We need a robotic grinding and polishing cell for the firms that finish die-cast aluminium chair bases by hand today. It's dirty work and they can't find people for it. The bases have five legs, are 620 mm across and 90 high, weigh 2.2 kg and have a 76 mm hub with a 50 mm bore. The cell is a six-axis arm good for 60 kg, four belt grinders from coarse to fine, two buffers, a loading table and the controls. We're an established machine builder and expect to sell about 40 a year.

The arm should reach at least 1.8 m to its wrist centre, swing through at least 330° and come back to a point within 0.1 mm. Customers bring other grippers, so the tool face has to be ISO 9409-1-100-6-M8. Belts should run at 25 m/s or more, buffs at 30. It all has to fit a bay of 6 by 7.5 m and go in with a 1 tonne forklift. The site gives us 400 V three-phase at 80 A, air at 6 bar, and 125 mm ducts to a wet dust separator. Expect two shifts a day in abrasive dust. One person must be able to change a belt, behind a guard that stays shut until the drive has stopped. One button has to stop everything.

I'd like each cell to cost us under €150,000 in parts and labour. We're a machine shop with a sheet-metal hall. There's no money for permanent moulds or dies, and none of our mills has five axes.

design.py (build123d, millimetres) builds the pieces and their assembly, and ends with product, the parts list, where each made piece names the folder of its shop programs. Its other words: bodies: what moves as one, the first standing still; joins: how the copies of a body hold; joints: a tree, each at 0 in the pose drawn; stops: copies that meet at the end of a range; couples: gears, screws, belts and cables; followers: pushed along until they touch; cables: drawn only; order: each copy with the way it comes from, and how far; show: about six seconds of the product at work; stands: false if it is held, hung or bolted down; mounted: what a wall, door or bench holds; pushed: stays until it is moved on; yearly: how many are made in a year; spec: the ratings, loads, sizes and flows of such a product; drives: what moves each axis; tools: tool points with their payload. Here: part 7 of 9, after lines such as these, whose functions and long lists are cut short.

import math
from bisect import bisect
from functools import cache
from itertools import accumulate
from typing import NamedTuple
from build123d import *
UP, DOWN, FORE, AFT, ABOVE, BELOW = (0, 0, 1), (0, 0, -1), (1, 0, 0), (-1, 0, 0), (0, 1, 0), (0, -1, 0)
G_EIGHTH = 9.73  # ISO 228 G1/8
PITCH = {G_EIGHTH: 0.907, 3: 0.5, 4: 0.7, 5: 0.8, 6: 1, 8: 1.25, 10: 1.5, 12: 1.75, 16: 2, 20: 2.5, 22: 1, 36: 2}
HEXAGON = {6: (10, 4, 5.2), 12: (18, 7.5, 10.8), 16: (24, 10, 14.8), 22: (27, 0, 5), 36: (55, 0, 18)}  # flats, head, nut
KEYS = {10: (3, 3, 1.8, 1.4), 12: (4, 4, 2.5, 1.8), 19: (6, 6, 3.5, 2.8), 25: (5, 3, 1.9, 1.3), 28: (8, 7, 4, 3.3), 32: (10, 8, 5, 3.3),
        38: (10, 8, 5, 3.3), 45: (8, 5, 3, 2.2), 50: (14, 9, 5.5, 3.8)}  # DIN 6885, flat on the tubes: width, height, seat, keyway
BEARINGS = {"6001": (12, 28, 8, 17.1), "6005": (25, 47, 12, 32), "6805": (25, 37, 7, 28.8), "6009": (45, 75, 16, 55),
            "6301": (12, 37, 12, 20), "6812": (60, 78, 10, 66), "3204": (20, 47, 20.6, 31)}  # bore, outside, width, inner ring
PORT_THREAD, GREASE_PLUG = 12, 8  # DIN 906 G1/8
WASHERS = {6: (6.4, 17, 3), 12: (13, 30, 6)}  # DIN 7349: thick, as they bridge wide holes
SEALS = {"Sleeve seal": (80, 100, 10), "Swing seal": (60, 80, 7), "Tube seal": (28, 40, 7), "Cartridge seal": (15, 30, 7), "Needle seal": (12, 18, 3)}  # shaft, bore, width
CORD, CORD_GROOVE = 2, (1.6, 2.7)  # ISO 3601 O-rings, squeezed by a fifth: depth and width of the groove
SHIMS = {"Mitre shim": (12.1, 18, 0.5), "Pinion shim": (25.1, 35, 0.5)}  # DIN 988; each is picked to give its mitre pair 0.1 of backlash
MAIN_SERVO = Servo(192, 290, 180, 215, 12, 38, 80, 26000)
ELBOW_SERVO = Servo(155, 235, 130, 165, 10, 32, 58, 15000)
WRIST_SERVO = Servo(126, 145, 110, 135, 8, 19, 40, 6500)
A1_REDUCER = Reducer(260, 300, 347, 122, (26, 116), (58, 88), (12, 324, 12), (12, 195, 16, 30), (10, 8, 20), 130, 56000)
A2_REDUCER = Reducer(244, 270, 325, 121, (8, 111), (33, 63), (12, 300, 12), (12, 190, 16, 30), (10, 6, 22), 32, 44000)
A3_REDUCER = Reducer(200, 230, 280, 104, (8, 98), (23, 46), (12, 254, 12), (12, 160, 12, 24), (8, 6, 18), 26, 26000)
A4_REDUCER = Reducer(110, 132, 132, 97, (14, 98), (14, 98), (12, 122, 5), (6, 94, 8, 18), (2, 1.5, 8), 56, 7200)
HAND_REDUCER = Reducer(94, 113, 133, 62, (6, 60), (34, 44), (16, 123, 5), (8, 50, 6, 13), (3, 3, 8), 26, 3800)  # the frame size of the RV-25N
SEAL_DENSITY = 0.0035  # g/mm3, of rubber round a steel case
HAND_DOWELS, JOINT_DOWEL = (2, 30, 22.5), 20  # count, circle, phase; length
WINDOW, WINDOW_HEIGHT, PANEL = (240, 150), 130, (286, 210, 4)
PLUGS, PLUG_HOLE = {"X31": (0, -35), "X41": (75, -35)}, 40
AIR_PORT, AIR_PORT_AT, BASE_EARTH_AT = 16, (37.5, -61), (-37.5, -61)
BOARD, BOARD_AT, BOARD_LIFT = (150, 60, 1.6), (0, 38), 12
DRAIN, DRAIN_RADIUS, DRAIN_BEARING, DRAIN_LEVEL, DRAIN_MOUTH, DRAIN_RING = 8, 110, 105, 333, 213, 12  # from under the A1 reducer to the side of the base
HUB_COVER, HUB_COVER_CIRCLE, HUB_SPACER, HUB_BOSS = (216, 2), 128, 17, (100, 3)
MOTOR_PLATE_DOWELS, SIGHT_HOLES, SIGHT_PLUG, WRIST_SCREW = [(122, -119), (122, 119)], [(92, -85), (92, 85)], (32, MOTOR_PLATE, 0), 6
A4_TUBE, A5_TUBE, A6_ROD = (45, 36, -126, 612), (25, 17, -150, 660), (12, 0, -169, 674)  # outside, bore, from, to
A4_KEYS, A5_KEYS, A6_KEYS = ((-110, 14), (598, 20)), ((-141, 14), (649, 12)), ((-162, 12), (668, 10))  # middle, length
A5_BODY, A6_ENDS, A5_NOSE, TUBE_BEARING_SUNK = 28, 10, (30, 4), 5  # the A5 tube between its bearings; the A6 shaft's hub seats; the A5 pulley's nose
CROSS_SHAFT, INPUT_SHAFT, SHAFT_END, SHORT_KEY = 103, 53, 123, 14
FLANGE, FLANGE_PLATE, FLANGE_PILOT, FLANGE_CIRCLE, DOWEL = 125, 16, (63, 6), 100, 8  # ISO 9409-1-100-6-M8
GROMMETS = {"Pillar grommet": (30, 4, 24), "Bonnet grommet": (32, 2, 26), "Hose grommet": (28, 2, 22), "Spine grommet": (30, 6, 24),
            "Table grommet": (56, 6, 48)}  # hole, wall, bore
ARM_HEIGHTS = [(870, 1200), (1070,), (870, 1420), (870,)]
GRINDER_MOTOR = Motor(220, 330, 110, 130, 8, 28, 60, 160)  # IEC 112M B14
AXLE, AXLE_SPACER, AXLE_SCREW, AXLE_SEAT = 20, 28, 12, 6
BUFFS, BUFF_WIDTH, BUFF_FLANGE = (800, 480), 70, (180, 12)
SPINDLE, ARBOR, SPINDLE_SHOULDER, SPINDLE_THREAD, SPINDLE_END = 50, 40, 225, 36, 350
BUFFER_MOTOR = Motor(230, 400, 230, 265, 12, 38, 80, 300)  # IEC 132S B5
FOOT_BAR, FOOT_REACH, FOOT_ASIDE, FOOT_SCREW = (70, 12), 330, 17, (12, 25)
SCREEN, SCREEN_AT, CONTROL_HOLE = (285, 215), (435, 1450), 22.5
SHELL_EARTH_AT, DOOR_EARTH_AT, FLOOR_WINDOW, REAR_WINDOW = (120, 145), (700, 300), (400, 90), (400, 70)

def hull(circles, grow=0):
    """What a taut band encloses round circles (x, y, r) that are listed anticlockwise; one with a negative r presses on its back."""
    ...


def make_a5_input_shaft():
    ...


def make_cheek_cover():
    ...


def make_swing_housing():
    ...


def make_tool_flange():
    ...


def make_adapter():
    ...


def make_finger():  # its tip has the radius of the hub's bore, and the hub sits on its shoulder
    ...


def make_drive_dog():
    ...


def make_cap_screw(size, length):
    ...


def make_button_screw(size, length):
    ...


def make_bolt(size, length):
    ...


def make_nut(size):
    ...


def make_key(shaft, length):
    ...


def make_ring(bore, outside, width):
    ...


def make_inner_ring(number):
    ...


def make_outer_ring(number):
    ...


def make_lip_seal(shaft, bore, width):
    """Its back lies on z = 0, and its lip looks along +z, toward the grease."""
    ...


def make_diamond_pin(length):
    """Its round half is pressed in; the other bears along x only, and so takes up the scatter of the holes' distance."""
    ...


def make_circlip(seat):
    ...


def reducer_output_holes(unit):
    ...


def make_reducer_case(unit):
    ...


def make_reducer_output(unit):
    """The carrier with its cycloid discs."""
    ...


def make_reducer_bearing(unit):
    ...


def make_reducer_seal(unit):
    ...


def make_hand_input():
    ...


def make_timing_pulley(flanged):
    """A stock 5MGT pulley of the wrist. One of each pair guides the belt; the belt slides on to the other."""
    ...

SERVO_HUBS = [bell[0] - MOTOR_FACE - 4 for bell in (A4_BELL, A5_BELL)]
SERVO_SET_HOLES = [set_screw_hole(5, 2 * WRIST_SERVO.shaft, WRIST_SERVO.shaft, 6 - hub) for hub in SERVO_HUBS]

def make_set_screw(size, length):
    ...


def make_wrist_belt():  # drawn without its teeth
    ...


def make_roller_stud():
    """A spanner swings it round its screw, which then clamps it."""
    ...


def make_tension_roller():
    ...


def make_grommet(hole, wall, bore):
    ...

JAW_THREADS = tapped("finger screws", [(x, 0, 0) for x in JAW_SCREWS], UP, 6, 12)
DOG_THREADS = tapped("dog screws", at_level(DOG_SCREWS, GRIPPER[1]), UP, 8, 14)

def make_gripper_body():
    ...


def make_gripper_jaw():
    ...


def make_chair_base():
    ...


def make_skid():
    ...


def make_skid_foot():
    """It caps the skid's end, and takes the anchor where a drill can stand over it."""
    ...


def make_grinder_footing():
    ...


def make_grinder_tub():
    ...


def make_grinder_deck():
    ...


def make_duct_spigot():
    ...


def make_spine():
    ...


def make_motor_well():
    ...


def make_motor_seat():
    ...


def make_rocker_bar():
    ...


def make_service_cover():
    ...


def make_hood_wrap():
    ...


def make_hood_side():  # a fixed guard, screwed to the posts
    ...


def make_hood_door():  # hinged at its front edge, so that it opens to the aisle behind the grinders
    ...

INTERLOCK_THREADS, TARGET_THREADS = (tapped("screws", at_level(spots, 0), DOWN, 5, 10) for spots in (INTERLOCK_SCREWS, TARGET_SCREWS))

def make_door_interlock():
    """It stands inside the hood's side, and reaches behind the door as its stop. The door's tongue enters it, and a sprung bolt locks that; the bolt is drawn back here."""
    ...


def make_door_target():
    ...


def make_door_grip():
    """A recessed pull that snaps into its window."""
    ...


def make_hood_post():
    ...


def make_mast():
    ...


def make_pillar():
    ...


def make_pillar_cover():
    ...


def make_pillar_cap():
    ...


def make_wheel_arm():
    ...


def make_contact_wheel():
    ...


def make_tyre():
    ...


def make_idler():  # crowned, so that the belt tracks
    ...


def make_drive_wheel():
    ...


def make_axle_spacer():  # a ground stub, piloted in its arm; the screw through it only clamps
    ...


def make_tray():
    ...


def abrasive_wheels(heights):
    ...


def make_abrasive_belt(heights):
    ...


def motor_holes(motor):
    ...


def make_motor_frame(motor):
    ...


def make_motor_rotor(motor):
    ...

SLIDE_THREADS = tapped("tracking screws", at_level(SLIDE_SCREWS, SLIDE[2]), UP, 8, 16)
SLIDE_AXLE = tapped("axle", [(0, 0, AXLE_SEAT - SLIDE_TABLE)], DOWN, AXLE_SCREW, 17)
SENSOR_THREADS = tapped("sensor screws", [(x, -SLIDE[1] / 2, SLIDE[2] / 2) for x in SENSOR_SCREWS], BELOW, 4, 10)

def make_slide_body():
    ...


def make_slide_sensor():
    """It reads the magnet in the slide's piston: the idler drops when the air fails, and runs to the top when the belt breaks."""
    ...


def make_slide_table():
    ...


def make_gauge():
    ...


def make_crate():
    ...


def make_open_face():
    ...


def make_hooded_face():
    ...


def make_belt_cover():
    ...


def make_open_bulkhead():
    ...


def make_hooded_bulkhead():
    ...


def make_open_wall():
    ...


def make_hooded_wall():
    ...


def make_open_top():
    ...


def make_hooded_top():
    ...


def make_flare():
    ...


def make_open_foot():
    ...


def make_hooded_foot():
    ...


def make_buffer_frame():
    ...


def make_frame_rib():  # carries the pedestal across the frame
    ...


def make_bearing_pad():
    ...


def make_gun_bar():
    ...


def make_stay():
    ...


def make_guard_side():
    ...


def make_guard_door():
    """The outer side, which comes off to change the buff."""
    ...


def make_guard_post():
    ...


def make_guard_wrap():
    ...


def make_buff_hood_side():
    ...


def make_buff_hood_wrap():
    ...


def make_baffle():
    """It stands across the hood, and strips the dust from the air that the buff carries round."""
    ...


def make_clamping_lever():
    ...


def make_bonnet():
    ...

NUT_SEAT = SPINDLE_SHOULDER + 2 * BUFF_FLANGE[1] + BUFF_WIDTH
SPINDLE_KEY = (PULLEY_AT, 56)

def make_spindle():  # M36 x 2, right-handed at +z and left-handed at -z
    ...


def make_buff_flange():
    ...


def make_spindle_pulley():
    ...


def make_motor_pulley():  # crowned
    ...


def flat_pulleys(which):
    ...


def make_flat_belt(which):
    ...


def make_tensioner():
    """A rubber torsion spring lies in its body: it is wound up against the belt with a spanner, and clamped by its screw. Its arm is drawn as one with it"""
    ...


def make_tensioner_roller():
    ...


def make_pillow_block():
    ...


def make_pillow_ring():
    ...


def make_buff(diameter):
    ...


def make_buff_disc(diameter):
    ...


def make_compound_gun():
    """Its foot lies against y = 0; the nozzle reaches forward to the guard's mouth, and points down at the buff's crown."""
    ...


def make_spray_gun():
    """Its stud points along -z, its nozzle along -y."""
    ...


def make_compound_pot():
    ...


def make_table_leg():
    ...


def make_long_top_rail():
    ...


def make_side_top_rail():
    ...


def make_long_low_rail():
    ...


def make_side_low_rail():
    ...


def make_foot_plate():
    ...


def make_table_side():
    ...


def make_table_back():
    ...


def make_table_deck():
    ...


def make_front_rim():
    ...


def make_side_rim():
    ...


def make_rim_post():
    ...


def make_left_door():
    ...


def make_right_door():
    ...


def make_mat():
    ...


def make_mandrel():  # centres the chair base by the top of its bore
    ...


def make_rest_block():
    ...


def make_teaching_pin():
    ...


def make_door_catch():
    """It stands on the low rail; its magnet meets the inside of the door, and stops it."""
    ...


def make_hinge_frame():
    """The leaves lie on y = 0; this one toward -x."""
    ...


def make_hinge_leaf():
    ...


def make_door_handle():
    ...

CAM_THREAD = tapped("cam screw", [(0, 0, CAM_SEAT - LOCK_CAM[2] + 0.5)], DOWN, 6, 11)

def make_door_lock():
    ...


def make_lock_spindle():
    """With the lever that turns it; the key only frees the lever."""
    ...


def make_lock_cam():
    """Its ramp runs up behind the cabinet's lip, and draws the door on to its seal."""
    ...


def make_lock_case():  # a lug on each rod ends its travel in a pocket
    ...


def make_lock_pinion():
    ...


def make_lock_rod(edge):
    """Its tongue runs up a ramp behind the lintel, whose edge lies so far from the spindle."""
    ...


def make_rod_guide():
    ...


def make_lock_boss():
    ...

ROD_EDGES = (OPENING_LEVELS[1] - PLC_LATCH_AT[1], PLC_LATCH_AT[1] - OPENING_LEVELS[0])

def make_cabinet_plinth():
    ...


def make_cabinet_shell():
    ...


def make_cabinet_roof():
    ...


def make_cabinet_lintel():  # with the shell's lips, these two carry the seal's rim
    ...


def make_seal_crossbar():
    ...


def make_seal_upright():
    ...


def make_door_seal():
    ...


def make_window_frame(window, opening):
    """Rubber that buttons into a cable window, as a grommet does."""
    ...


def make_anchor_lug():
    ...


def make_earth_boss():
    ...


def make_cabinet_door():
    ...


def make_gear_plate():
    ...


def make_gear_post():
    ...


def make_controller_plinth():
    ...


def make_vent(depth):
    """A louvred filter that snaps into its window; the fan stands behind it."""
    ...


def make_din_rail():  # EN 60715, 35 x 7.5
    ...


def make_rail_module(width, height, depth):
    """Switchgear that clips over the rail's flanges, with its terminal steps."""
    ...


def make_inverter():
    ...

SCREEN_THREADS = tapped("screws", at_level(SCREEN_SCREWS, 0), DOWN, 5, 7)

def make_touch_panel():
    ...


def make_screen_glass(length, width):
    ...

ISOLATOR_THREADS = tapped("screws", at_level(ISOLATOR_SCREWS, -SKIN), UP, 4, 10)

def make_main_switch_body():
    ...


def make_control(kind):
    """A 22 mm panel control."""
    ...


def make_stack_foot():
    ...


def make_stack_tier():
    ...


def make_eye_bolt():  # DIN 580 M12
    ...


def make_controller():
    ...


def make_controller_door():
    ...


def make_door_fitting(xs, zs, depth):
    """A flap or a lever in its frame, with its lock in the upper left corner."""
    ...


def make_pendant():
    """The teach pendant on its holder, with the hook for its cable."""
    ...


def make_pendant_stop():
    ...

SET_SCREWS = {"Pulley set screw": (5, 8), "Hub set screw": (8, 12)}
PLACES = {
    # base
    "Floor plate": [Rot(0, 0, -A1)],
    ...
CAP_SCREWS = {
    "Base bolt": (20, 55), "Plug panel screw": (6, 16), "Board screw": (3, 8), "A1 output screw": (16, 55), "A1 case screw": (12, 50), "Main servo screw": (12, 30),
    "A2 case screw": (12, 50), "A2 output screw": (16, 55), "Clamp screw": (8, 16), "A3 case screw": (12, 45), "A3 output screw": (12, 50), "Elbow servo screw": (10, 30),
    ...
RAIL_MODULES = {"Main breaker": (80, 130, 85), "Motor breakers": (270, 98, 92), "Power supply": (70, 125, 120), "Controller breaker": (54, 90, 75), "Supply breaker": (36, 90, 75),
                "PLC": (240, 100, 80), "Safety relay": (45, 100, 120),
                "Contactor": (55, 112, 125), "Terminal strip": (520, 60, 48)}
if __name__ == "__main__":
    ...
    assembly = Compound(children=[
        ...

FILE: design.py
        *[at * make_outer_ring("6001") for at in PLACES["Bearing 6001 outer"]],  # Bearing 6001 outer
        PLACES["A5 input shaft"][0] * make_a5_input_shaft(),  # A5 input shaft-1
        *[at * make_timing_pulley(True) for at in PLACES["Wrist pulley"]],  # Wrist pulley
        *[at * make_timing_pulley(False) for at in PLACES["Plain wrist pulley"]],  # Plain wrist pulley
        *[at * make_wrist_belt() for at in PLACES["Wrist belt"]],  # Wrist belt
        *[at * make_roller_stud() for at in PLACES["Roller stud"]],  # Roller stud
        *[at * make_tension_roller() for at in PLACES["Tension roller"]],  # Tension roller
        *[at * make_cap_screw(*CAP_SCREWS["Roller screw"]) for at in PLACES["Roller screw"]],  # Roller screw
        *[at * make_cheek_cover() for at in PLACES["Cheek cover"]],  # Cheek cover
        *[at * make_cap_screw(*CAP_SCREWS["Cover screw"]) for at in PLACES["Cover screw"]],  # Cover screw
        *[at * make_reducer_case(HAND_REDUCER) for at in PLACES["Hand reducer case"]],  # Hand reducer case
        *[at * make_reducer_output(HAND_REDUCER) for at in PLACES["Hand reducer output"]],  # Hand reducer output
        *[at * make_hand_input() for at in PLACES["Hand reducer input"]],  # Hand reducer input
        *[at * make_reducer_bearing(HAND_REDUCER) for at in PLACES["Hand reducer bearing"]],  # Hand reducer bearing
        *[at * make_reducer_seal(HAND_REDUCER) for at in PLACES["Hand reducer seal"]],  # Hand reducer seal
        *[at * make_cap_screw(*CAP_SCREWS["Hand case screw"]) for at in PLACES["Hand case screw"]],  # Hand case screw
        *[at * make_cap_screw(*CAP_SCREWS["A5 output screw"]) for at in PLACES["A5 output screw"]],  # A5 output screw
        *[at * make_diamond_pin(JOINT_DOWEL) for at in PLACES["Diamond pin"]],  # Diamond pin
        PLACES["Swing housing"][0] * make_swing_housing(),  # Swing housing-1
        PLACES["Bearing 6812 inner"][0] * make_inner_ring("6812"),  # Bearing 6812 inner-1
        PLACES["Bearing 6812 outer"][0] * make_outer_ring("6812"),  # Bearing 6812 outer-1
        PLACES["Swing seal"][0] * make_lip_seal(*SEALS["Swing seal"]),  # Swing seal-1

        PLACES["Bearing 6301 inner"][0] * make_inner_ring("6301"),  # Bearing 6301 inner-1
        PLACES["Bearing 6301 outer"][0] * make_outer_ring("6301"),  # Bearing 6301 outer-1
        PLACES["Swing circlip"][0] * make_circlip(37),  # Swing circlip-1
        PLACES["Tool flange"][0] * make_tool_flange(),  # Tool flange-1
        *[at * make_cap_screw(*CAP_SCREWS["Tool flange screw"]) for at in PLACES["Tool flange screw"]],  # Tool flange screw
        PLACES["Dowel"][0] * make_diamond_pin(2 * DOWEL),  # Dowel-1
        PLACES["Adapter"][0] * make_adapter(),  # Adapter-1
        *[at * make_cap_screw(*CAP_SCREWS["Adapter screw"]) for at in PLACES["Adapter screw"]],  # Adapter screw
        PLACES["Gripper body"][0] * make_gripper_body(),  # Gripper body-1
        *[at * make_cap_screw(*CAP_SCREWS["Gripper screw"]) for at in PLACES["Gripper screw"]],  # Gripper screw
        *[at * make_gripper_jaw() for at in PLACES["Gripper jaw"]],  # Gripper jaw
        *[at * make_finger() for at in PLACES["Finger"]],  # Finger
        *[at * make_cap_screw(*CAP_SCREWS["Finger screw"]) for at in PLACES["Finger screw"]],  # Finger screw
        PLACES["Drive dog"][0] * make_drive_dog(),  # Drive dog-1
        *[at * make_cap_screw(*CAP_SCREWS["Dog screw"]) for at in PLACES["Dog screw"]],  # Dog screw
        *[at * make_chair_base() for at in PLACES["Chair base"]],  # Chair base
        *[at * make_skid() for at in PLACES["Skid"]],  # Skid
        *[at * make_skid_foot() for at in PLACES["Skid foot"]],  # Skid foot
        *[at * make_grinder_footing() for at in PLACES["Grinder footing"]],  # Grinder footing
        *[at * make_grinder_tub() for at in PLACES["Grinder tub"]],  # Grinder tub
        *[at * make_grinder_deck() for at in PLACES["Grinder deck"]],  # Grinder deck
        *[at * make_spine() for at in PLACES["Spine"]],  # Spine
        *[at * make_motor_well() for at in PLACES["Motor well"]],  # Motor well
        *[at * make_motor_seat() for at in PLACES["Motor seat"]],  # Motor seat
        *[at * make_rocker_bar() for at in PLACES["Rocker bar"]],  # Rocker bar
        *[at * make_service_cover() for at in PLACES["Service cover"]],  # Service cover
        *[at * make_pillar_cover() for at in PLACES["Pillar cover"]],  # Pillar cover
        *[at * make_button_screw(6, 8) for at in PLACES["Service screw"]],  # Service screw
        *[at * make_hood_wrap() for at in PLACES["Hood wrap"]],  # Hood wrap
        *[at * make_duct_spigot() for at in PLACES["Duct spigot"]],  # Duct spigot
        *[at * make_hood_post() for at in PLACES["Hood post"]],  # Hood post
        *[at * make_hood_door() for at in PLACES["Hood door"]],  # Hood door
        *[at * make_door_grip() for at in PLACES["Door grip"]],  # Door grip
        *[at * make_hood_side() for at in PLACES["Hood side"]],  # Hood side
        *[at * make_button_screw(8, 12) for at in PLACES["Hood side screw"]],  # Hood side screw
        *[at * make_door_interlock() for at in PLACES["Door interlock"]],  # Door interlock
        *[at * make_door_target() for at in PLACES["Door target"]],  # Door target
        *[at * make_mast() for at in PLACES["Mast"]],  # Mast
        *[at * make_pillar() for at in PLACES["Pillar"]],  # Pillar
        *[at * make_pillar_cap() for at in PLACES["Pillar cap"]],  # Pillar cap
        *[at * make_grommet(*GROMMETS["Pillar grommet"]) for at in PLACES["Pillar grommet"]],  # Pillar grommet
        *[at * make_grommet(*GROMMETS["Spine grommet"]) for at in PLACES["Spine grommet"]],  # Spine grommet
        *[at * make_gauge() for at in PLACES["Pressure gauge"]],  # Pressure gauge
        *[at * make_control("regulator") for at in PLACES["Belt regulator"]],  # Belt regulator
        *[at * make_control("valve") for at in PLACES["Belt valve"]],  # Belt valve
        *[at * make_wheel_arm() for at in PLACES["Wheel arm"]],  # Wheel arm
        *[at * make_cap_screw(*CAP_SCREWS["Wheel arm screw"]) for at in PLACES["Wheel arm screw"]],  # Wheel arm screw
        *[at * make_contact_wheel() for at in PLACES["Contact wheel"]],  # Contact wheel
        *[at * make_tyre() for at in PLACES["Tyre"]],  # Tyre
        *[at * make_idler() for at in PLACES["Idler"]],  # Idler
        *[at * make_inner_ring("3204") for at in PLACES["Bearing 3204 inner"]],  # Bearing 3204 inner
        *[at * make_outer_ring("3204") for at in PLACES["Bearing 3204 outer"]],  # Bearing 3204 outer
        *[at * make_circlip(47) for at in PLACES["Circlip"]],  # Circlip
        *[at * make_axle_spacer() for at in PLACES["Axle spacer"]],  # Axle spacer
        *[at * make_ring(*WASHERS[AXLE_SCREW]) for at in PLACES["Axle washer"]],  # Axle washer
        *[at * make_cap_screw(*CAP_SCREWS["Axle screw"]) for at in PLACES["Axle screw"]],  # Axle screw
        *[at * make_slide_body() for at in PLACES["Air slide body"]],  # Air slide body
        *[at * make_slide_table() for at in PLACES["Air slide table"]],  # Air slide table
        *[at * make_button_screw(8, 25) for at in PLACES["Air slide screw"]],  # Air slide screw
        *[at * make_slide_sensor() for at in PLACES["Slide sensor"]],  # Slide sensor
        *[at * make_motor_frame(GRINDER_MOTOR) for at in PLACES["Grinder motor frame"]],  # Grinder motor frame
        *[at * make_motor_rotor(GRINDER_MOTOR) for at in PLACES["Grinder motor rotor"]],  # Grinder motor rotor
        *[at * make_cap_screw(*CAP_SCREWS["Grinder motor screw"]) for at in PLACES["Grinder motor screw"]],  # Grinder motor screw
        *[at * make_drive_wheel() for at in PLACES["Drive wheel"]],  # Drive wheel
        *[at * make_set_screw(*SET_SCREWS["Hub set screw"]) for at in PLACES["Hub set screw"]],  # Hub set screw
        PLACES["Belt P400"][0] * make_abrasive_belt(ARM_HEIGHTS[0]),  # Belt P400-1
        PLACES["Belt P240"][0] * make_abrasive_belt(ARM_HEIGHTS[1]),  # Belt P240-1
        PLACES["Belt P120"][0] * make_abrasive_belt(ARM_HEIGHTS[2]),  # Belt P120-1
        PLACES["Belt P60"][0] * make_abrasive_belt(ARM_HEIGHTS[3]),  # Belt P60-1
        *[at * make_tray() for at in PLACES["Tray"]],  # Tray
        *[at * make_button_screw(6, 8) for at in PLACES["Tray screw"]],  # Tray screw
        *[at * make_cap_screw(*CAP_SCREWS["Lap screw"]) for at in PLACES["Lap screw"]],  # Lap screw
        *[at * make_nut(6) for at in PLACES["Lap nut"]],  # Lap nut
        *[at * make_crate() for at in PLACES["Crate"]],  # Crate
        *[at * make_open_foot() for at in PLACES["Open foot"]],  # Open foot
        *[at * make_bolt(*FOOT_SCREW) for at in PLACES["Foot screw"]],  # Foot screw
        *[at * make_nut(FOOT_SCREW[0]) for at in PLACES["Foot nut"]],  # Foot nut
        PLACES["Open bulkhead"][0] * make_open_bulkhead(),  # Open bulkhead-1
        *[at * make_open_face() for at in PLACES["Open face"]],  # Open face
        *[at * make_open_wall() for at in PLACES["Open wall"]],  # Open wall
        *[at * make_flare() for at in PLACES["Flare"]],  # Flare
        PLACES["Open top"][0] * make_open_top(),  # Open top-1
        *[at * make_stay() for at in PLACES["Stay"]],  # Stay
        *[at * make_guard_side() for at in PLACES["Guard side"]],  # Guard side
        *[at * make_guard_post() for at in PLACES["Guard post"]],  # Guard post
        *[at * make_guard_door() for at in PLACES["Guard door"]],  # Guard door
        *[at * make_button_screw(6, 8) for at in PLACES["Guard screw"]],  # Guard screw
        *[at * make_guard_wrap() for at in PLACES["Guard wrap"]],  # Guard wrap
        PLACES["Gun bar"][0] * make_gun_bar(),  # Gun bar-1
        *[at * make_compound_gun() for at in PLACES["Compound gun"]],  # Compound gun
        *[at * make_cap_screw(*CAP_SCREWS["Gun screw"]) for at in PLACES["Gun screw"]],  # Gun screw
        *[at * make_hooded_foot() for at in PLACES["Hooded foot"]],  # Hooded foot
        PLACES["Buffer frame"][0] * make_buffer_frame(),  # Buffer frame-1
        *[at * make_frame_rib() for at in PLACES["Frame rib"]],  # Frame rib
        *[at * make_hooded_face() for at in PLACES["Hooded face"]],  # Hooded face
        *[at * make_bolt(12, 16) for at in PLACES["Face bolt"]],  # Face bolt
        PLACES["Hooded bulkhead"][0] * make_hooded_bulkhead(),  # Hooded bulkhead-1
        *[at * make_hooded_wall() for at in PLACES["Hooded wall"]],  # Hooded wall
        PLACES["Hooded top"][0] * make_hooded_top(),  # Hooded top-1
        PLACES["Bonnet"][0] * make_bonnet(),  # Bonnet-1
        PLACES["Bonnet grommet"][0] * make_grommet(*GROMMETS["Bonnet grommet"]),  # Bonnet grommet-1
        *[at * make_buff_hood_side() for at in PLACES["Buff hood side"]],  # Buff hood side
        *[at * make_grommet(*GROMMETS["Hose grommet"]) for at in PLACES["Hose grommet"]],  # Hose grommet
        *[at * make_buff_hood_wrap() for at in PLACES["Buff hood wrap"]],  # Buff hood wrap
        *[at * make_baffle() for at in PLACES["Baffle"]],  # Baffle
        *[at * make_button_screw(6, 12) for at in PLACES["Baffle screw"]],  # Baffle screw
        *[at * make_clamping_lever() for at in PLACES["Clamping lever"]],  # Clamping lever
        *[at * make_nut(6) for at in PLACES["Baffle nut"]],  # Baffle nut
        PLACES["Compound pot"][0] * make_compound_pot(),  # Compound pot-1
        *[at * make_spray_gun() for at in PLACES["Spray gun"]],  # Spray gun
        *[at * make_bearing_pad() for at in PLACES["Bearing pad"]],  # Bearing pad
        *[at * make_pillow_block() for at in PLACES["Pillow block"]],  # Pillow block
        *[at * make_pillow_ring() for at in PLACES["Pillow ring"]],  # Pillow ring
        *[at * make_bolt(16, 40) for at in PLACES["Pillow block bolt"]],  # Pillow block bolt
        *[at * make_spindle() for at in PLACES["Spindle"]],  # Spindle
        *[at * make_key(SPINDLE, SPINDLE_KEY[1]) for at in PLACES["Spindle key"]],  # Spindle key
        *[at * make_spindle_pulley() for at in PLACES["Spindle pulley"]],  # Spindle pulley
        *[at * make_buff_flange() for at in PLACES["Buff flange"]],  # Buff flange
        PLACES["White buff"][0] * make_buff(BUFFS[0]),  # White buff-1
        PLACES["Red buff"][0] * make_buff(BUFFS[0]),  # Red buff-1
        PLACES["Sisal buff"][0] * make_buff(BUFFS[1]),  # Sisal buff-1
        PLACES["Black buff"][0] * make_buff(BUFFS[1]),  # Black buff-1
        *[at * make_buff_disc(BUFFS[0]) for at in PLACES["Large buff disc"]],  # Large buff disc
        *[at * make_buff_disc(BUFFS[1]) for at in PLACES["Small buff disc"]],  # Small buff disc
        *[at * make_nut(SPINDLE_THREAD) for at in PLACES["Left-hand nut"]],  # Left-hand nut
        *[at * make_nut(SPINDLE_THREAD) for at in PLACES["Right-hand nut"]],  # Right-hand nut
        *[at * make_motor_frame(BUFFER_MOTOR) for at in PLACES["Buffer motor frame"]],  # Buffer motor frame
        *[at * make_motor_rotor(BUFFER_MOTOR) for at in PLACES["Buffer motor rotor"]],  # Buffer motor rotor
        *[at * make_bolt(12, 25) for at in PLACES["Buffer motor bolt"]],  # Buffer motor bolt
        *[at * make_tensioner() for at in PLACES["Tensioner"]],  # Tensioner
        *[at * make_tensioner_roller() for at in PLACES["Tensioner roller"]],  # Tensioner roller
        *[at * make_cap_screw(*CAP_SCREWS["Tensioner screw"]) for at in PLACES["Tensioner screw"]],  # Tensioner screw
        *[at * make_motor_pulley() for at in PLACES["Motor pulley"]],  # Motor pulley
        *[at * make_belt_cover() for at in PLACES["Belt cover"]],  # Belt cover
        *[at * make_button_screw(6, 8) for at in PLACES["Belt cover screw"]],  # Belt cover screw
        PLACES["Short flat belt"][0] * make_flat_belt(0),  # Short flat belt-1
        PLACES["Long flat belt"][0] * make_flat_belt(1),  # Long flat belt-1
        *[at * make_foot_plate() for at in PLACES["Foot plate"]],  # Foot plate
        *[at * make_bolt(16, 50) for at in PLACES["Levelling screw"]],  # Levelling screw
        *[at * make_table_leg() for at in PLACES["Table leg"]],  # Table leg
        *[at * make_long_top_rail() for at in PLACES["Long top rail"]],  # Long top rail
        *[at * make_long_low_rail() for at in PLACES["Long low rail"]],  # Long low rail
        *[at * make_side_top_rail() for at in PLACES["Side top rail"]],  # Side top rail
        *[at * make_side_low_rail() for at in PLACES["Side low rail"]],  # Side low rail
        *[at * make_table_side() for at in PLACES["Table side"]],  # Table side
        PLACES["Table back"][0] * make_table_back(),  # Table back-1
        PLACES["Table grommet"][0] * make_grommet(*GROMMETS["Table grommet"]),  # Table grommet-1
        PLACES["Table deck"][0] * make_table_deck(),  # Table deck-1
        *[at * make_front_rim() for at in PLACES["Front rim"]],  # Front rim
        *[at * make_side_rim() for at in PLACES["Side rim"]],  # Side rim
        *[at * make_rim_post() for at in PLACES["Rim post"]],  # Rim post
        *[at * make_button_screw(5, 8) for at in PLACES["Rim screw"]],  # Rim screw
        PLACES["Left door"][0] * make_left_door(),  # Left door-1
        PLACES["Right door"][0] * make_right_door(),  # Right door-1
        *[at * make_hinge_frame() for at in PLACES["Hinge frame"]],  # Hinge frame
        *[at * make_hinge_leaf() for at in PLACES["Hinge leaf"]],  # Hinge leaf
        PLACES["Door handle"][0] * make_door_handle(),  # Door handle-1
        *[at * make_door_catch() for at in PLACES["Door catch"]],  # Door catch
        *[at * make_cap_screw(*CAP_SCREWS["Catch screw"]) for at in PLACES["Catch screw"]],  # Catch screw
        *[at * make_mat() for at in PLACES["Mat"]],  # Mat
        *[at * make_mandrel() for at in PLACES["Mandrel"]],  # Mandrel
        *[at * make_rest_block() for at in PLACES["Rest block"]],  # Rest block
        PLACES["Teaching pin"][0] * make_teaching_pin(),  # Teaching pin-1
        *[at * make_cap_screw(*CAP_SCREWS["Deck screw"]) for at in PLACES["Deck screw"]],  # Deck screw
        PLACES["Cabinet plinth"][0] * make_cabinet_plinth(),  # Cabinet plinth-1
        PLACES["Cabinet shell"][0] * make_cabinet_shell(),  # Cabinet shell-1
        PLACES["Cabinet roof"][0] * make_cabinet_roof(),  # Cabinet roof-1
        PLACES["Cabinet door"][0] * make_cabinet_door(),  # Cabinet door-1
        *[at * make_cabinet_lintel() for at in PLACES["Cabinet lintel"]],  # Cabinet lintel
        PLACES["Door seal"][0] * make_door_seal(),  # Door seal-1
        *[at * make_seal_crossbar() for at in PLACES["Seal crossbar"]],  # Seal crossbar
        *[at * make_seal_upright() for at in PLACES["Seal upright"]],  # Seal upright
        *[at * make_lock_boss() for at in PLACES["Lock boss"]],  # Lock boss
        *[at * make_button_screw(5, 10) for at in PLACES["Lock screw"]],  # Lock screw
        PLACES["Lock case"][0] * make_lock_case(),  # Lock case-1
        PLACES["Lock pinion"][0] * make_lock_pinion(),  # Lock pinion-1
        PLACES["Upper lock rod"][0] * make_lock_rod(ROD_EDGES[0]),  # Upper lock rod-1
        PLACES["Lower lock rod"][0] * make_lock_rod(ROD_EDGES[1]),  # Lower lock rod-1
        *[at * make_rod_guide() for at in PLACES["Rod guide"]],  # Rod guide
        PLACES["Door lock"][0] * make_door_lock(),  # Door lock-1
        PLACES["Lock spindle"][0] * make_lock_spindle(),  # Lock spindle-1
        PLACES["Lock cam"][0] * make_lock_cam(),  # Lock cam-1
        PLACES["Cam screw"][0] * make_button_screw(6, 8),  # Cam screw-1
        *[at * make_earth_boss() for at in PLACES["Earth boss"]],  # Earth boss
        *[at * make_anchor_lug() for at in PLACES["Anchor lug"]],  # Anchor lug
        PLACES["Cable entry"][0] * make_window_frame(FLOOR_WINDOW, (370, 50)),  # Cable entry-1
        PLACES["Window trim"][0] * make_window_frame(REAR_WINDOW, (384, 54)),  # Window trim-1
        PLACES["Filter fan"][0] * make_vent(75),  # Filter fan-1
        PLACES["Exit filter"][0] * make_vent(24),  # Exit filter-1
        *[at * make_gear_post() for at in PLACES["Gear post"]],  # Gear post
        PLACES["Gear plate"][0] * make_gear_plate(),  # Gear plate-1
        *[at * make_cap_screw(*CAP_SCREWS["Gear plate screw"]) for at in PLACES["Gear plate screw"]],  # Gear plate screw
        *[at * make_din_rail() for at in PLACES["DIN rail"]],  # DIN rail
        *[at * make_cap_screw(*CAP_SCREWS["Rail screw"]) for at in PLACES["Rail screw"]],  # Rail screw
        PLACES["Main breaker"][0] * make_rail_module(*RAIL_MODULES["Main breaker"]),  # Main breaker-1
        PLACES["Motor breakers"][0] * make_rail_module(*RAIL_MODULES["Motor breakers"]),  # Motor breakers-1
        PLACES["Power supply"][0] * make_rail_module(*RAIL_MODULES["Power supply"]),  # Power supply-1
        PLACES["Controller breaker"][0] * make_rail_module(*RAIL_MODULES["Controller breaker"]),  # Controller breaker-1
        PLACES["Supply breaker"][0] * make_rail_module(*RAIL_MODULES["Supply breaker"]),  # Supply breaker-1
        PLACES["PLC"][0] * make_rail_module(*RAIL_MODULES["PLC"]),  # PLC-1
        PLACES["Safety relay"][0] * make_rail_module(*RAIL_MODULES["Safety relay"]),  # Safety relay-1
        *[at * make_rail_module(*RAIL_MODULES["Contactor"]) for at in PLACES["Contactor"]],  # Contactor
        PLACES["Terminal strip"][0] * make_rail_module(*RAIL_MODULES["Terminal strip"]),  # Terminal strip-1
        *[at * make_inverter() for at in PLACES["Inverter"]],  # Inverter
        *[at * make_cap_screw(*CAP_SCREWS["Inverter screw"]) for at in PLACES["Inverter screw"]],  # Inverter screw
        PLACES["Touch panel"][0] * make_touch_panel(),  # Touch panel-1
        PLACES["Touch panel glass"][0] * make_screen_glass(SCREEN[0] - 63, SCREEN[1] - 53),  # Touch panel glass-1
        *[at * make_cap_screw(*CAP_SCREWS["Touch panel screw"]) for at in PLACES["Touch panel screw"]],  # Touch panel screw
        *[at * make_control("button") for at in PLACES["White button"]],  # White button
        PLACES["Green button"][0] * make_control("button"),  # Green button-1
        PLACES["Stop button"][0] * make_control("stop"),  # Stop button-1
        PLACES["Yellow button"][0] * make_control("button"),  # Yellow button-1
        *[at * make_control("selector") for at in PLACES["Selector switch"]],  # Selector switch
        PLACES["Main switch"][0] * make_control("isolator"),  # Main switch-1
        PLACES["Main switch body"][0] * make_main_switch_body(),  # Main switch body-1
        *[at * make_cap_screw(*CAP_SCREWS["Switch screw"]) for at in PLACES["Switch screw"]],  # Switch screw
        *[at * make_nut(22) for at in PLACES["Ring nut"]],  # Ring nut
        PLACES["Stack light foot"][0] * make_stack_foot(),  # Stack light foot-1
        PLACES["Green light"][0] * make_stack_tier(),  # Green light-1
        PLACES["Amber light"][0] * make_stack_tier(),  # Amber light-1
        PLACES["Red light"][0] * make_stack_tier(),  # Red light-1
        *[at * make_eye_bolt() for at in PLACES["Eye bolt"]],  # Eye bolt
        *[at * make_nut(12) for at in PLACES["Eye bolt nut"]],  # Eye bolt nut
        PLACES["Controller plinth"][0] * make_controller_plinth(),  # Controller plinth-1
        PLACES["Controller"][0] * make_controller(),  # Controller-1
        PLACES["Controller door"][0] * make_controller_door(),  # Controller door-1
        PLACES["Controller port"][0] * make_door_fitting((180, 370), (790, 870), 6),  # Controller port-1
        PLACES["Controller lock"][0] * make_door_fitting((125, 175), (475, 630), 16),  # Controller lock-1
        PLACES["Pendant"][0] * make_pendant(),  # Pendant-1
        PLACES["Pendant screen"][0] * make_screen_glass(150, 215),  # Pendant screen-1
        PLACES["Pendant stop"][0] * make_pendant_stop(),  # Pendant stop-1
    ])


# ======================================================================================================================
# The product
# ======================================================================================================================

ORANGE, BLUE, WHITE, BLACK, GREY = "#f2661c paint", "#0a5aa0 paint", "#e6e6e2 paint", "#202224 paint", "#565a60 paint"
STEEL, SHEET, ALUMINIUM, TURNED_STEEL = "mild steel S235", "steel DC01", "aluminium 6061-T6", "steel C45"


def all_of(*names):
    return [f"{name}-{k + 1}" for name in names for k in range(len(PLACES[name]))]


def some(name, *numbers):
    return [f"{name}-{k}" for k in numbers]


def share(name, k, of):
    """The copies that belong to the k-th of several like units."""
    count = len(PLACES[name]) // of
    return some(name, *range(k * count + 1, (k + 1) * count + 1))


def shares(names, k, of):
    return [copy for name in names for copy in share(name, k, of)]


def where(frame, *point):
    return [round(v, 3) for v in (frame * Pos(*point or (0, 0, 0))).position]


def way(frame, direction=UP):
    return [round(v, 6) for v in (frame * Pos(direction)).position - frame.position]


# ---- pieces ----


def made(material, finish, *names, **more):
    return {name: {"folder": name.lower().replace(" ", "_"), "material": material, "finish": finish, **more} for name in names}


def bought(what, finish, grams=None, material="steel", threads=None, **more):
    return {"bought": what, "finish": finish, "material": material, **({"grams": round(grams)} if grams else {}), **({"threads": threads} if threads else {}), **more}


def thread(male, size, z0, z1, pitch=None):
    return [{"male": male, "d": size, "pitch": pitch or PITCH[size], "from": [0, 0, z0], "to": [0, 0, z1]}]


def threads_of(holes):
    return [{"male": False, "d": holes.d, "pitch": PITCH[holes.d], "from": list(p), "to": list(Vector(p) - Vector(holes.out) * holes.depth)} for p in holes.points]


def servo_pieces(name, what, servo):
    parts = {"case": (GREY, 0.27, "aluminium"), "stator": ("copper", 0.36, "steel"), "rotor": ("steel", 0.2, "steel"), "brake": ("blackened steel", 0.11, "steel"),
             "resolver": ("brass", 0.02, "steel"), "bearing": ("steel", 0, "steel")}
    return {f"{name} {part}": bought(what, finish, servo.grams * part_of, material) for part, (finish, part_of, material) in parts.items()}


def reducer_pieces(name, what, unit, finish):
    parts = {"case": (finish, 0.3 * unit.grams), "output": (finish, 0.56 * unit.grams), "input": ("steel", None), "bearing": ("steel", None),
             "seal": ("black rubber", SEAL_DENSITY * make_reducer_seal(unit).volume)}
    return {f"{name} {part}": bought(what, look, grams, threads=threads_of(reducer_output_holes(unit)) if part == "output" else None) for part, (look, grams) in parts.items()}


def belt_length(wheels):
    return round(hull(wheels).outer_wire().length, -1)


GRIPPER_NAME = "three-jaw gripper 125 with air cylinder, 6 bar, 5800 N, grip-keeping spring and 24 V sensors"
CONTROLLER_NAME = "robot controller KR C4, 400 V 13.5 kVA, with pendant and safety-rated workspace limits"
ROD_LOCK = ("Lock case", "Lock pinion", "Upper lock rod", "Lower lock rod", "Rod guide")
PIECES = {
    **made("ductile iron", ORANGE, "Base", "Column", "Link arm"),
    **made("aluminium A356", ORANGE, "Arm housing", "Fork", "Swing housing"),
    **made(ALUMINIUM, ORANGE, "Motor plate", "Wrist housing", "Cheek cover"),
    **made(ALUMINIUM, "aluminium", "Steady spacer", "Harness sleeve", "Valve plate", "A4 pulley", "A5 pulley", "Adapter", "Idler", "Drive wheel", "Motor pulley", "Mandrel"),
    **made(ALUMINIUM, "#e2d2b0 paint", "Contact wheel", inside="#303236 paint"),
    **made(ALUMINIUM, "#c9b49c paint", "Spindle pulley"),
    **made("alloy steel 42CrMo4", "steel", "A1 pinion", "A4 tube", "A5 tube", "Cross shaft", "A5 input shaft", "A6 input shaft", "Stop pin"),
    **made(TURNED_STEEL, "steel", "Cable sleeve"),
    **made("bearing steel 100Cr6", "steel", "A6 shaft"),
    **made(TURNED_STEEL, "blackened steel", "Cartridge", "Tool flange", "Finger", "Axle spacer", "Buff flange"),
    **made("alloy steel 42CrMo4", "blackened steel", "Spindle", threads=thread(True, SPINDLE_THREAD, NUT_SEAT - 1, SPINDLE_END) + thread(True, SPINDLE_THREAD, 1 - NUT_SEAT, -SPINDLE_END)),
    **made("phenolic laminate", "#7a4e3e plastic", "Rest block"),
    **made("rubber NBR", "black rubber", "Tyre"),
    **made("foam", "#2a2b2e foam", "Mat"),
    **made("rubber NBR", "black rubber", "Cable bung"),  # 60 Shore A
    **made("FR4", "green", "Resolver board"),
    **made(STEEL, BLACK, "Floor plate", "Plug panel", "Wheel arm", "Stop ring", "Drive dog"),
    **made(STEEL, BLUE, "Skid", "Skid foot", "Grinder footing", "Grinder tub", "Grinder deck", "Mast", "Pillar", "Pillar cap", "Open foot", "Open face", "Open wall", "Flare", "Open top",
           "Hooded foot", "Buffer frame", "Hooded face", "Hooded wall", "Hooded top", "Bearing pad", "Frame rib", "Open bulkhead", "Hooded bulkhead"),
    **made(STEEL, WHITE, "Spine", "Hood post", "Stay", "Gun bar", "Foot plate", "Table leg", "Long top rail", "Side top rail", "Long low rail", "Side low rail", "Table back",
           "Table deck", "Front rim", "Side rim", "Gear post", "Guard post", "Earth boss", "Anchor lug", "Cabinet roof", "Motor well", "Motor seat", "Rocker bar",
           "Duct spigot", "Rim post", "Seal crossbar", "Seal upright", "Lock boss"),
    **made(SHEET, WHITE, "Hood wrap", "Hood side", "Hood door", "Tray", "Guard side", "Guard wrap", "Bonnet", "Buff hood side", "Buff hood wrap", "Table side", "Left door", "Right door",
           "Cabinet plinth", "Cabinet shell", "Cabinet lintel", "Cabinet door", "Guard door", "Service cover", "Baffle"),
    **made(SHEET, BLUE, "Belt cover", "Pillar cover"),
    **made(SHEET, ORANGE, "Hub cover", "Hub boss"),
    **made(STEEL, "zinc steel", "Gear plate", "Teaching pin"),
    **made(STEEL, "#2c2c2e paint", "Controller plinth"),
    # The arm's screws are of class 12.9. They, the axle screws, the set screws of hubs and pulleys and the spray guns' studs go in with thread locker.
    **{name: {"bought": f"ISO4762 M{size}x{length}"} for name, (size, length) in CAP_SCREWS.items()},
    **{name: {"bought": f"ISO4026 M{size}x{length}"} for name, (size, length) in SET_SCREWS.items()},
    **{name: {"bought": "ISO7380 M6x8"} for name in ("Tray screw", "Guard screw", "Belt cover screw", "Cam screw", "Service screw")},
    **{name: {"bought": "ISO4032 M6"} for name in ("Earth nut", "Lap nut", "Baffle nut")},
    **{name: {"bought": "ISO4032 M12"} for name in ("Eye bolt nut", "Foot nut")},
    **{name: {"bought": size} for name, size in (
        ("Pillow block bolt", "ISO4017 M16x40"), ("Buffer motor bolt", "ISO4017 M12x25"), ("Face bolt", "ISO4017 M12x16"), ("Foot screw", "ISO4017 M12x25"),
        ("Hood side screw", "ISO7380 M8x12"), ("Lock screw", "ISO7380 M5x10"),
        ("Baffle screw", "ISO7380 M6x12"), ("Plate dowel", "ISO2338 8x20"))},
    **{name: bought(f"hardened diamond locating pin {DOWEL} x {length}, shank p6, lands f7", "steel") for name, length in (("Diamond pin", JOINT_DOWEL), ("Dowel", 2 * DOWEL))},
    "Hub cover screw": {"bought": "ISO7380 M5x8", "finish": ORANGE},
    "Rim screw": {"bought": "ISO7380 M5x8", "finish": "blackened steel"},
    "Air slide screw": {"bought": "ISO7380 M8x25", "finish": WHITE},
    "Levelling screw": {"bought": "ISO4017 M16x50", "finish": "blackened steel"},
    **servo_pieces("Main servo", "AC servo motor 400 V 4.9 kW 27 N m, with shaft seal, 24 V brake and resolver", MAIN_SERVO),
    **servo_pieces("Elbow servo", "AC servo motor 400 V 3.3 kW 16 N m, with shaft seal, 24 V brake and resolver", ELBOW_SERVO),
    **servo_pieces("Wrist servo", "AC servo motor 400 V 1.5 kW 6 N m, with shaft seal, 24 V brake and resolver", WRIST_SERVO),
    # Grease: reducer grease of NLGI 00 fills the A1, A2 and A3 rooms (about 3, 5 and 6 litres) and the mitre rooms of fork and swing housing, each by its two plugs.
    # A fifth of each room stays air, so that warming by 40 K raises 0.3 bar. Every shaft leaves by a lip seal; the flanges of motors and reducers go on with sealant.
    **reducer_pieces("A1 reducer", "hollow cycloidal reducer RV-200C, 34.86:1, with centre gear", A1_REDUCER, "steel"),
    **reducer_pieces("A2 reducer", "cycloidal reducer RV-320E, 185:1", A2_REDUCER, ORANGE),
    **reducer_pieces("A3 reducer", "cycloidal reducer RV-160E, 145:1", A3_REDUCER, ORANGE),
    **reducer_pieces("A4 reducer", "hollow cycloidal reducer 132 x 97, 75:1, 300 N m, sealed on both sides and greased for life", A4_REDUCER, "steel"),
    **reducer_pieces("Hand reducer", "cycloidal reducer 133 x 62, 69:1, 245 N m, sealed on both sides and greased for life", HAND_REDUCER, ORANGE),
    **{f"Bearing {number} {race}": bought(f"sealed ball bearing {number}-2RS" + " C3" * (number != "6812"), "steel") for number in BEARINGS for race in ("inner", "outer")},
    "Needle bush": bought("needle roller bearing HK1212", "steel", 10),
    **{name: bought("sintered bronze bush 12 x 15 x 20, oil-impregnated, in an NBR jacket for a 17 bore", finish, material=material)
       for name, finish, material in (("Steady bush", "bronze", "bronze"), ("Steady jacket", "black rubber", "rubber"))},
    "Wave washer": bought("wave spring washer 12.5 x 21 x 0.15, 2.7 high, 25 N at 2", "blackened steel", material="spring steel", flexible=True),
    "Seal sleeve": bought("hardened and ground inner ring IR 12 x 15 x 16.5", "steel"),
    **{name: bought(f"shim ring DIN 988 {bore:.0f} x {outside} x {thickness}", "steel") for name, (bore, outside, thickness) in SHIMS.items()},
    **{name: bought(f"radial shaft seal {shaft} x {bore} x {width} NBR", "black rubber", material="rubber") for name, (shaft, bore, width) in SEALS.items()},
    **{name: bought(f"O-ring {bore} x {CORD} NBR", "black rubber", material="rubber") for name, bore in (("Cartridge O-ring", 56), ("Drain O-ring", DRAIN_RING))},
    "Thrust washer": bought("PTFE-faced bronze thrust washer 12 x 24 x 1", "bronze", material="bronze"),
    "Grease plug": bought("hexagon socket plug DIN 906 G1/8", "zinc steel", threads=thread(True, G_EIGHTH, 0, -GREASE_PLUG)),
    "Sight plug": bought("rubber blanking plug 32 x 15", "black rubber", material="rubber"),
    **{name: bought(f"thick washer DIN 7349 M{size}", "zinc steel") for name, size in (("Wrist servo washer", WRIST_SCREW), ("Axle washer", AXLE_SCREW))},

    **{name: bought(f"parallel key DIN 6885 {KEYS[shaft][0]} x {KEYS[shaft][1]} x {length}", "steel") for name, shaft, length in (
        ("A4 pulley key", A4_TUBE[0], A4_KEYS[0][1]), ("A4 input key", A4_TUBE[0], A4_KEYS[1][1]), ("A5 pulley key", A5_TUBE[0], A5_KEYS[0][1]),
        ("A5 pinion key", A5_TUBE[0], A5_KEYS[1][1]), ("Coupling key", A6_ENDS, A6_KEYS[0][1]), ("A6 pinion key", A6_ENDS, A6_KEYS[1][1]),
        ("Short key", A6_ROD[0], SHORT_KEY), ("Spindle key", SPINDLE, SPINDLE_KEY[1]))},
    **{f"A{k + 4} servo pulley": bought(f"timing pulley 40-5MGT, one flange, hub {SERVO_HUBS[k]}, bore 19 H7", "aluminium", material="aluminium", threads=threads_of(hole))
       for k, hole in enumerate(SERVO_SET_HOLES)},
    "Plain wrist pulley": bought("timing pulley 32-5MGT-15, bore 12 N7", "aluminium", material="aluminium"),
    "Wrist pulley": bought("timing pulley 32-5MGT-15 with flanges, bore 12 N7", "aluminium", material="aluminium"),
    "Rear belt": bought("toothed belt 520-5MGT-12", "black rubber", 26, "rubber"),
    "Wrist belt": bought("toothed belt 430-5MGT-15", "black rubber", 26, "rubber"),
    **{name: bought("eccentric tension roller 30 x 18 on ball bearings", "steel") for name in ("Roller stud", "Tension roller")},
    "A5 mitre pinion": bought("hardened mitre gear m2 z28, bore 25 F7", "steel"),
    "A5 mitre wheel": bought("hardened mitre gear m2 z28, bore 12 N7", "steel"),
    "A6 mitre pinion": bought("hardened mitre gear m1.5 z20, short hub, bore 10 N7", "steel"),
    "A6 mitre wheel": bought("hardened mitre gear m1.5 z20, long hub, bore 12 N7", "steel"),
    "Coupling": bought("metal bellows coupling 32, 15 N m, keyed bores 19 and 10", "steel"),
    "Circlip": bought("internal circlip DIN 472 47 x 1.75", "blackened steel", material="spring steel", flexible=True),
    "Swing circlip": bought("internal circlip DIN 472 37 x 1.5", "blackened steel", material="spring steel", flexible=True),
    "Air port": bought("bulkhead push-in union M16 x 1.5, 10 bar", "chrome", 35, "brass", thread(True, AIR_PORT, 0, -22, 1.5)),
    "Air port nut": bought("lock nut M16 x 1.5", "chrome", 10, "brass", thread(False, AIR_PORT, 0, 6, 1.5)),
    "Earth lug": bought("crimp ring terminal M6, 16 mm2", "copper", 8, "copper"),
    "Stop buffer": bought("polyurethane buffer sleeve 29 x 44 x 30", "#d8d4c8 plastic", 30, "TPU"),
    "Inspection plug": bought("screw plug M20", GREY, 70, threads=thread(True, 20, 0, -12)),
    "Conduit clamp": bought("conduit holder 24", "aluminium", 55, "aluminium"),
    "Valve island": bought("valve island, five 5/2 solenoid valves 24 V 1 W", "#d5d5d2 plastic", 1100, "aluminium"),
    "Air regulator": bought("air filter regulator 10 bar with gauge", "aluminium", 400, "aluminium"),
    "Junction box": bought("motor and resolver distribution box IP65", GREY, 700, "aluminium"),
    "Panel socket": bought("circular panel socket M40, keyed, 26 poles, 24 V", "chrome", 180, "zinc", thread(True, PLUG_HOLE, 0, -22, 1.5)),
    "Motor socket": bought("modular bulkhead socket 24 B, keyed, 690 V: 9 x 40 A, 12 x 16 A, 12 x 10 A and earth", "grey paint", 520, "aluminium"),
    "Socket nut": bought("lock nut M40 x 1.5", "chrome", 30, "brass", thread(False, PLUG_HOLE, 0, 6, 1.5)),
    "Board spacer": bought("hexagon spacer M3 x 12", "brass", 2, "brass", thread(True, 3, 0, -PANEL[2]) + thread(False, 3, BOARD_LIFT, BOARD_LIFT - 8)),
    "Hub spacer": bought("hexagon spacer M5 x 17", "zinc steel", threads=thread(True, 5, 0, -8) + thread(False, 5, HUB_SPACER, HUB_SPACER - 8)),
    "Gripper body": bought(GRIPPER_NAME, "#2a3238 paint", 2500, "aluminium", threads_of(DOG_THREADS)),
    "Gripper jaw": bought(GRIPPER_NAME, "blackened steel", 100, threads=threads_of(JAW_THREADS)),
    "Chair base": bought("die-cast chair base 620, the work", "#eeeeee paint", 2200, "aluminium", prop=True),
    "Door interlock": bought("guard lock 24 V 1000 N, its bolt sprung shut and drawn back by current, with coded two-channel safety switch, IP67", "yellow plastic", 600, "PA6", threads_of(INTERLOCK_THREADS)),
    "Door target": bought("coded target plate with tongue for the guard lock", "zinc steel", 250, threads=threads_of(TARGET_THREADS)),
    "Slide sensor": bought("cylinder position sensor 24 V, range 50, window output, IP67", "black plastic", 40, "PA6"),
    "Door grip": bought("recessed pull 90 x 30, snap-in", "light grey plastic", 20, "ABS"),
    "Belt regulator": bought("pressure regulator 10 bar, panel thread M22", "aluminium", 120, "aluminium", thread(True, 22, 0, -15)),
    "Belt valve": bought("3/2 hand lever valve 10 bar, panel thread M22", "aluminium", 150, "aluminium", thread(True, 22, 0, -15)),
    "Pressure gauge": bought("pressure gauge 63, 10 bar, G1/8 back", "#6a3424 paint", 130, "brass", thread(True, G_EIGHTH, 0, -10)),
    "Air slide body": bought("air slide table, bore 32, stroke 40, 6 bar", "aluminium", 2100, "aluminium", threads_of(SLIDE_THREADS) + threads_of(SENSOR_THREADS)),
    "Air slide table": bought("air slide table, bore 32, stroke 40, 6 bar", "steel", 1500, threads=threads_of(SLIDE_AXLE)),
    "Grinder motor frame": bought("induction motor 112M B14, 400 V 4 kW, four poles", GREY, 23000, "aluminium", threads_of(motor_holes(GRINDER_MOTOR))),
    "Grinder motor rotor": bought("induction motor 112M B14, 400 V 4 kW, four poles", "steel", 10000),
    "Buffer motor frame": bought("induction motor 132S B5, 400 V 5.5 kW, four poles", GREY, 32000, "aluminium"),
    "Buffer motor rotor": bought("induction motor 132S B5, 400 V 5.5 kW, four poles", "steel", 15000),
    **{f"Belt P{grit}": bought(f"abrasive belt P{grit}, 60 x {belt_length(abrasive_wheels(heights)):.0f}", "#5a504a fabric", 250, "fabric") for grit, heights in zip((400, 240, 120, 60), ARM_HEIGHTS)},
    "Short flat belt": bought(f"flat belt 70 x {belt_length(flat_pulleys(0)):.0f}", "#b39c84 rubber", 360, "rubber"),
    "Long flat belt": bought(f"flat belt 70 x {belt_length(flat_pulleys(1)):.0f}", "#3c2c26 rubber", 560, "rubber"),
    "Crate": bought("plastic crate for parts", "#d9cfb4 plastic", 900, "PP", prop=True),
    "Compound gun": bought("polishing compound gun with feeder, 6 bar", BLACK, 3500, "aluminium"),
    "Spray gun": bought("compound spray gun, 6 bar, M12 stud", "#c8c4c0 paint", 700, "aluminium", thread(True, 12, 0, -14)),
    "Compound pot": bought("pressure pot 10 l for liquid compound, 6 bar, with regulator and two outlets", "stainless steel", 9000, "stainless steel"),
    "Clamping lever": bought("adjustable clamping lever 65, M6 x 12", "#a01c1c plastic", 40, "zinc", thread(True, 6, 0, -12)),
    **{name: bought("rubber-sprung belt tensioner 27 with ball-bearing roller 60 x 80", "zinc steel", grams) for name, grams in (("Tensioner", 1800), ("Tensioner roller", 700))},
    "Pillow block": bought("pillow block bearing UCP 210", BLACK, 2100, "cast iron"),
    "Pillow ring": bought("pillow block bearing UCP 210", "blackened steel", 600),
    "White buff": bought("cotton buffing wheel 800, white", "#efe6d6 fabric", 7000, "fabric"),
    "Red buff": bought("cotton buffing wheel 800, red", "#e8565a fabric", 7000, "fabric"),
    "Sisal buff": bought("sisal buffing wheel 480", "#6f7f86 fabric", 3000, "fabric"),
    "Black buff": bought("treated cloth buffing wheel 480", "#26262a fabric", 3000, "fabric"),
    "Large buff disc": bought("fibre side disc 480", "#c79a6c card", 300, "card"),
    "Small buff disc": bought("fibre side disc 288", "#8c7a62 card", 110, "card"),
    # Braking tends to unscrew the buffs' nuts. Each is locked on the thread by its own screw, tightened to 10 N m and drawn as one with it.
    "Left-hand nut": bought("thin nut M36 x 2 left-hand, with brass-tipped M8 locking screw in one flat", "blackened steel", threads=thread(False, SPINDLE_THREAD, 0, HEXAGON[36][2])),
    "Right-hand nut": bought("thin nut M36 x 2, with brass-tipped M8 locking screw in one flat", "blackened steel", threads=thread(False, SPINDLE_THREAD, 0, HEXAGON[36][2])),
    "Hinge frame": bought("weld-on hinge 60", WHITE, material=STEEL),
    "Hinge leaf": bought("weld-on hinge 60", WHITE, material=STEEL),
    "Door handle": bought("cabinet pull handle", "black plastic", 120, "zinc", thread(True, 22, 0, -16)),
    "Door catch": bought("magnetic door catch, 60 N", "black plastic", 25, "PA6"),
    "Door lock": bought("lockable lever handle with steel spindle, square 8", "black plastic", 90, "zinc", thread(True, 22, 0, -16)),
    "Lock spindle": bought("lockable lever handle with steel spindle, square 8", "black plastic", 130, threads=threads_of(CAM_THREAD)),
    "Lock cam": bought("ramped lock cam 95 x 6, square 8", "zinc steel"),
    **{name: bought("three-point rod lock: rack set with case, ramped rods and guides", "zinc steel") for name in ROD_LOCK},
    "Door seal": bought("polyurethane foam gasket 12 x 8, poured in place", "black rubber", 130, "foam"),
    "Main switch": bought("red isolator handle, lockable, for four screws 68 x 68", "#c8281c plastic", 150, "PA6"),
    "Main switch body": bought("main isolator 400 V 80 A, 3-pole, front mounting 68 x 68", "dark grey plastic", 450, "PA6", threads_of(ISOLATOR_THREADS)),
    "Cable entry": bought("clamping cable entry 400 x 90, rubber", "black rubber", 300, "rubber"),
    "Window trim": bought("rubber edge trim for a 400 x 70 window", "black rubber", 100, "rubber"),
    **{name: bought(f"rubber grommet {hole} x {wall}", "black rubber", material="rubber") for name, (hole, wall, _) in GROMMETS.items()},
    "Filter fan": bought("filter fan 24 V 20 W, 230 m3/h, snap-in", "light grey plastic", 900, "ABS"),
    "Exit filter": bought("exit filter 204, snap-in", "light grey plastic", 400, "ABS"),
    "DIN rail": bought("mounting rail EN 60715 35 x 7.5", "zinc steel"),
    **{name: bought(what, finish, grams, "PC") for name, what, finish, grams in (
        ("Main breaker", "circuit breaker 3-pole 400 V 80 A, rail clip", "light grey plastic", 900), ("Motor breakers", "six motor breakers 400 V 16 A on a busbar, rail clip", "light grey plastic", 2100),
        ("Controller breaker", "circuit breaker 3-pole 400 V 32 A, rail clip", "light grey plastic", 400), ("Supply breaker", "circuit breaker 2-pole 400 V 6 A, rail clip", "light grey plastic", 250),
        ("Power supply", "power supply 24 V 10 A, rail clip", "aluminium", 900), ("PLC", "PLC 24 V, 48 inputs and outputs, fieldbus, rail clip", "dark grey plastic", 800),
        ("Safety relay", "two-channel safety relay 24 V, with instant contacts and others delayed by 12 s, rail clip", "yellow plastic", 300), ("Contactor", "contactor 400 V 80 A, coil 24 V, rail clip", "dark grey plastic", 1000),
        ("Terminal strip", "terminal blocks 4 to 35 mm2 with earth terminals, rail clip", "grey plastic", 1200), ("Inverter", "book-size inverter 400 V 5.5 kW 13 A with heat sink, fan, built-in brake resistor for 6 kJ a stop and safe torque off", "dark grey plastic", 3600))},
    "Touch panel": bought("touch panel 10 inch, 24 V", "black plastic", 1100, "PC", threads_of(SCREEN_THREADS)),
    "Touch panel glass": bought("touch panel 10 inch, 24 V", "#a5a89c plastic", 200, "glass"),
    **{name: bought(what, finish, grams, "PA6", thread(True, 22, 0, -15)) for name, what, finish, grams in (
        ("White button", "push button 22, white, 24 V", "white plastic", 40), ("Green button", "push button 22, green, 24 V", "#14a88c plastic", 40),
        ("Yellow button", "push button 22, yellow, 24 V", "#e0b030 plastic", 40), ("Stop button", "emergency stop button 22, two break contacts", "#c0201c plastic", 70),
        ("Selector switch", "selector switch 22, 24 V", "black plastic", 50),
        ("Stack light foot", "stack light 24 V, three tiers", "#ece8e0 plastic", 300))},
    **{f"{colour} light": bought("stack light 24 V, three tiers", finish, 60, "PC") for colour, finish in (("Green", "#14b8a0 plastic"), ("Amber", "#ff9010 plastic"), ("Red", "#f02828 plastic"))},
    "Ring nut": bought("ring nut M22 x 1", "black plastic", 3, "PA6", thread(False, 22, 0, HEXAGON[22][2])),
    "Eye bolt": bought("eye bolt DIN 580 M12", "zinc steel", threads=thread(True, 12, 0, -20)),
    **{name: bought(CONTROLLER_NAME, finish, grams) for name, finish, grams in (
        ("Controller", "#0e2a32 paint", 138000), ("Controller door", "#e8441a paint", 9000), ("Controller port", "black plastic", 200), ("Controller lock", "black plastic", 200),
        ("Pendant", "#1c2226 plastic", 2400), ("Pendant screen", "#7a7c84 plastic", 200), ("Pendant stop", "#c0201c plastic", 30))},
}
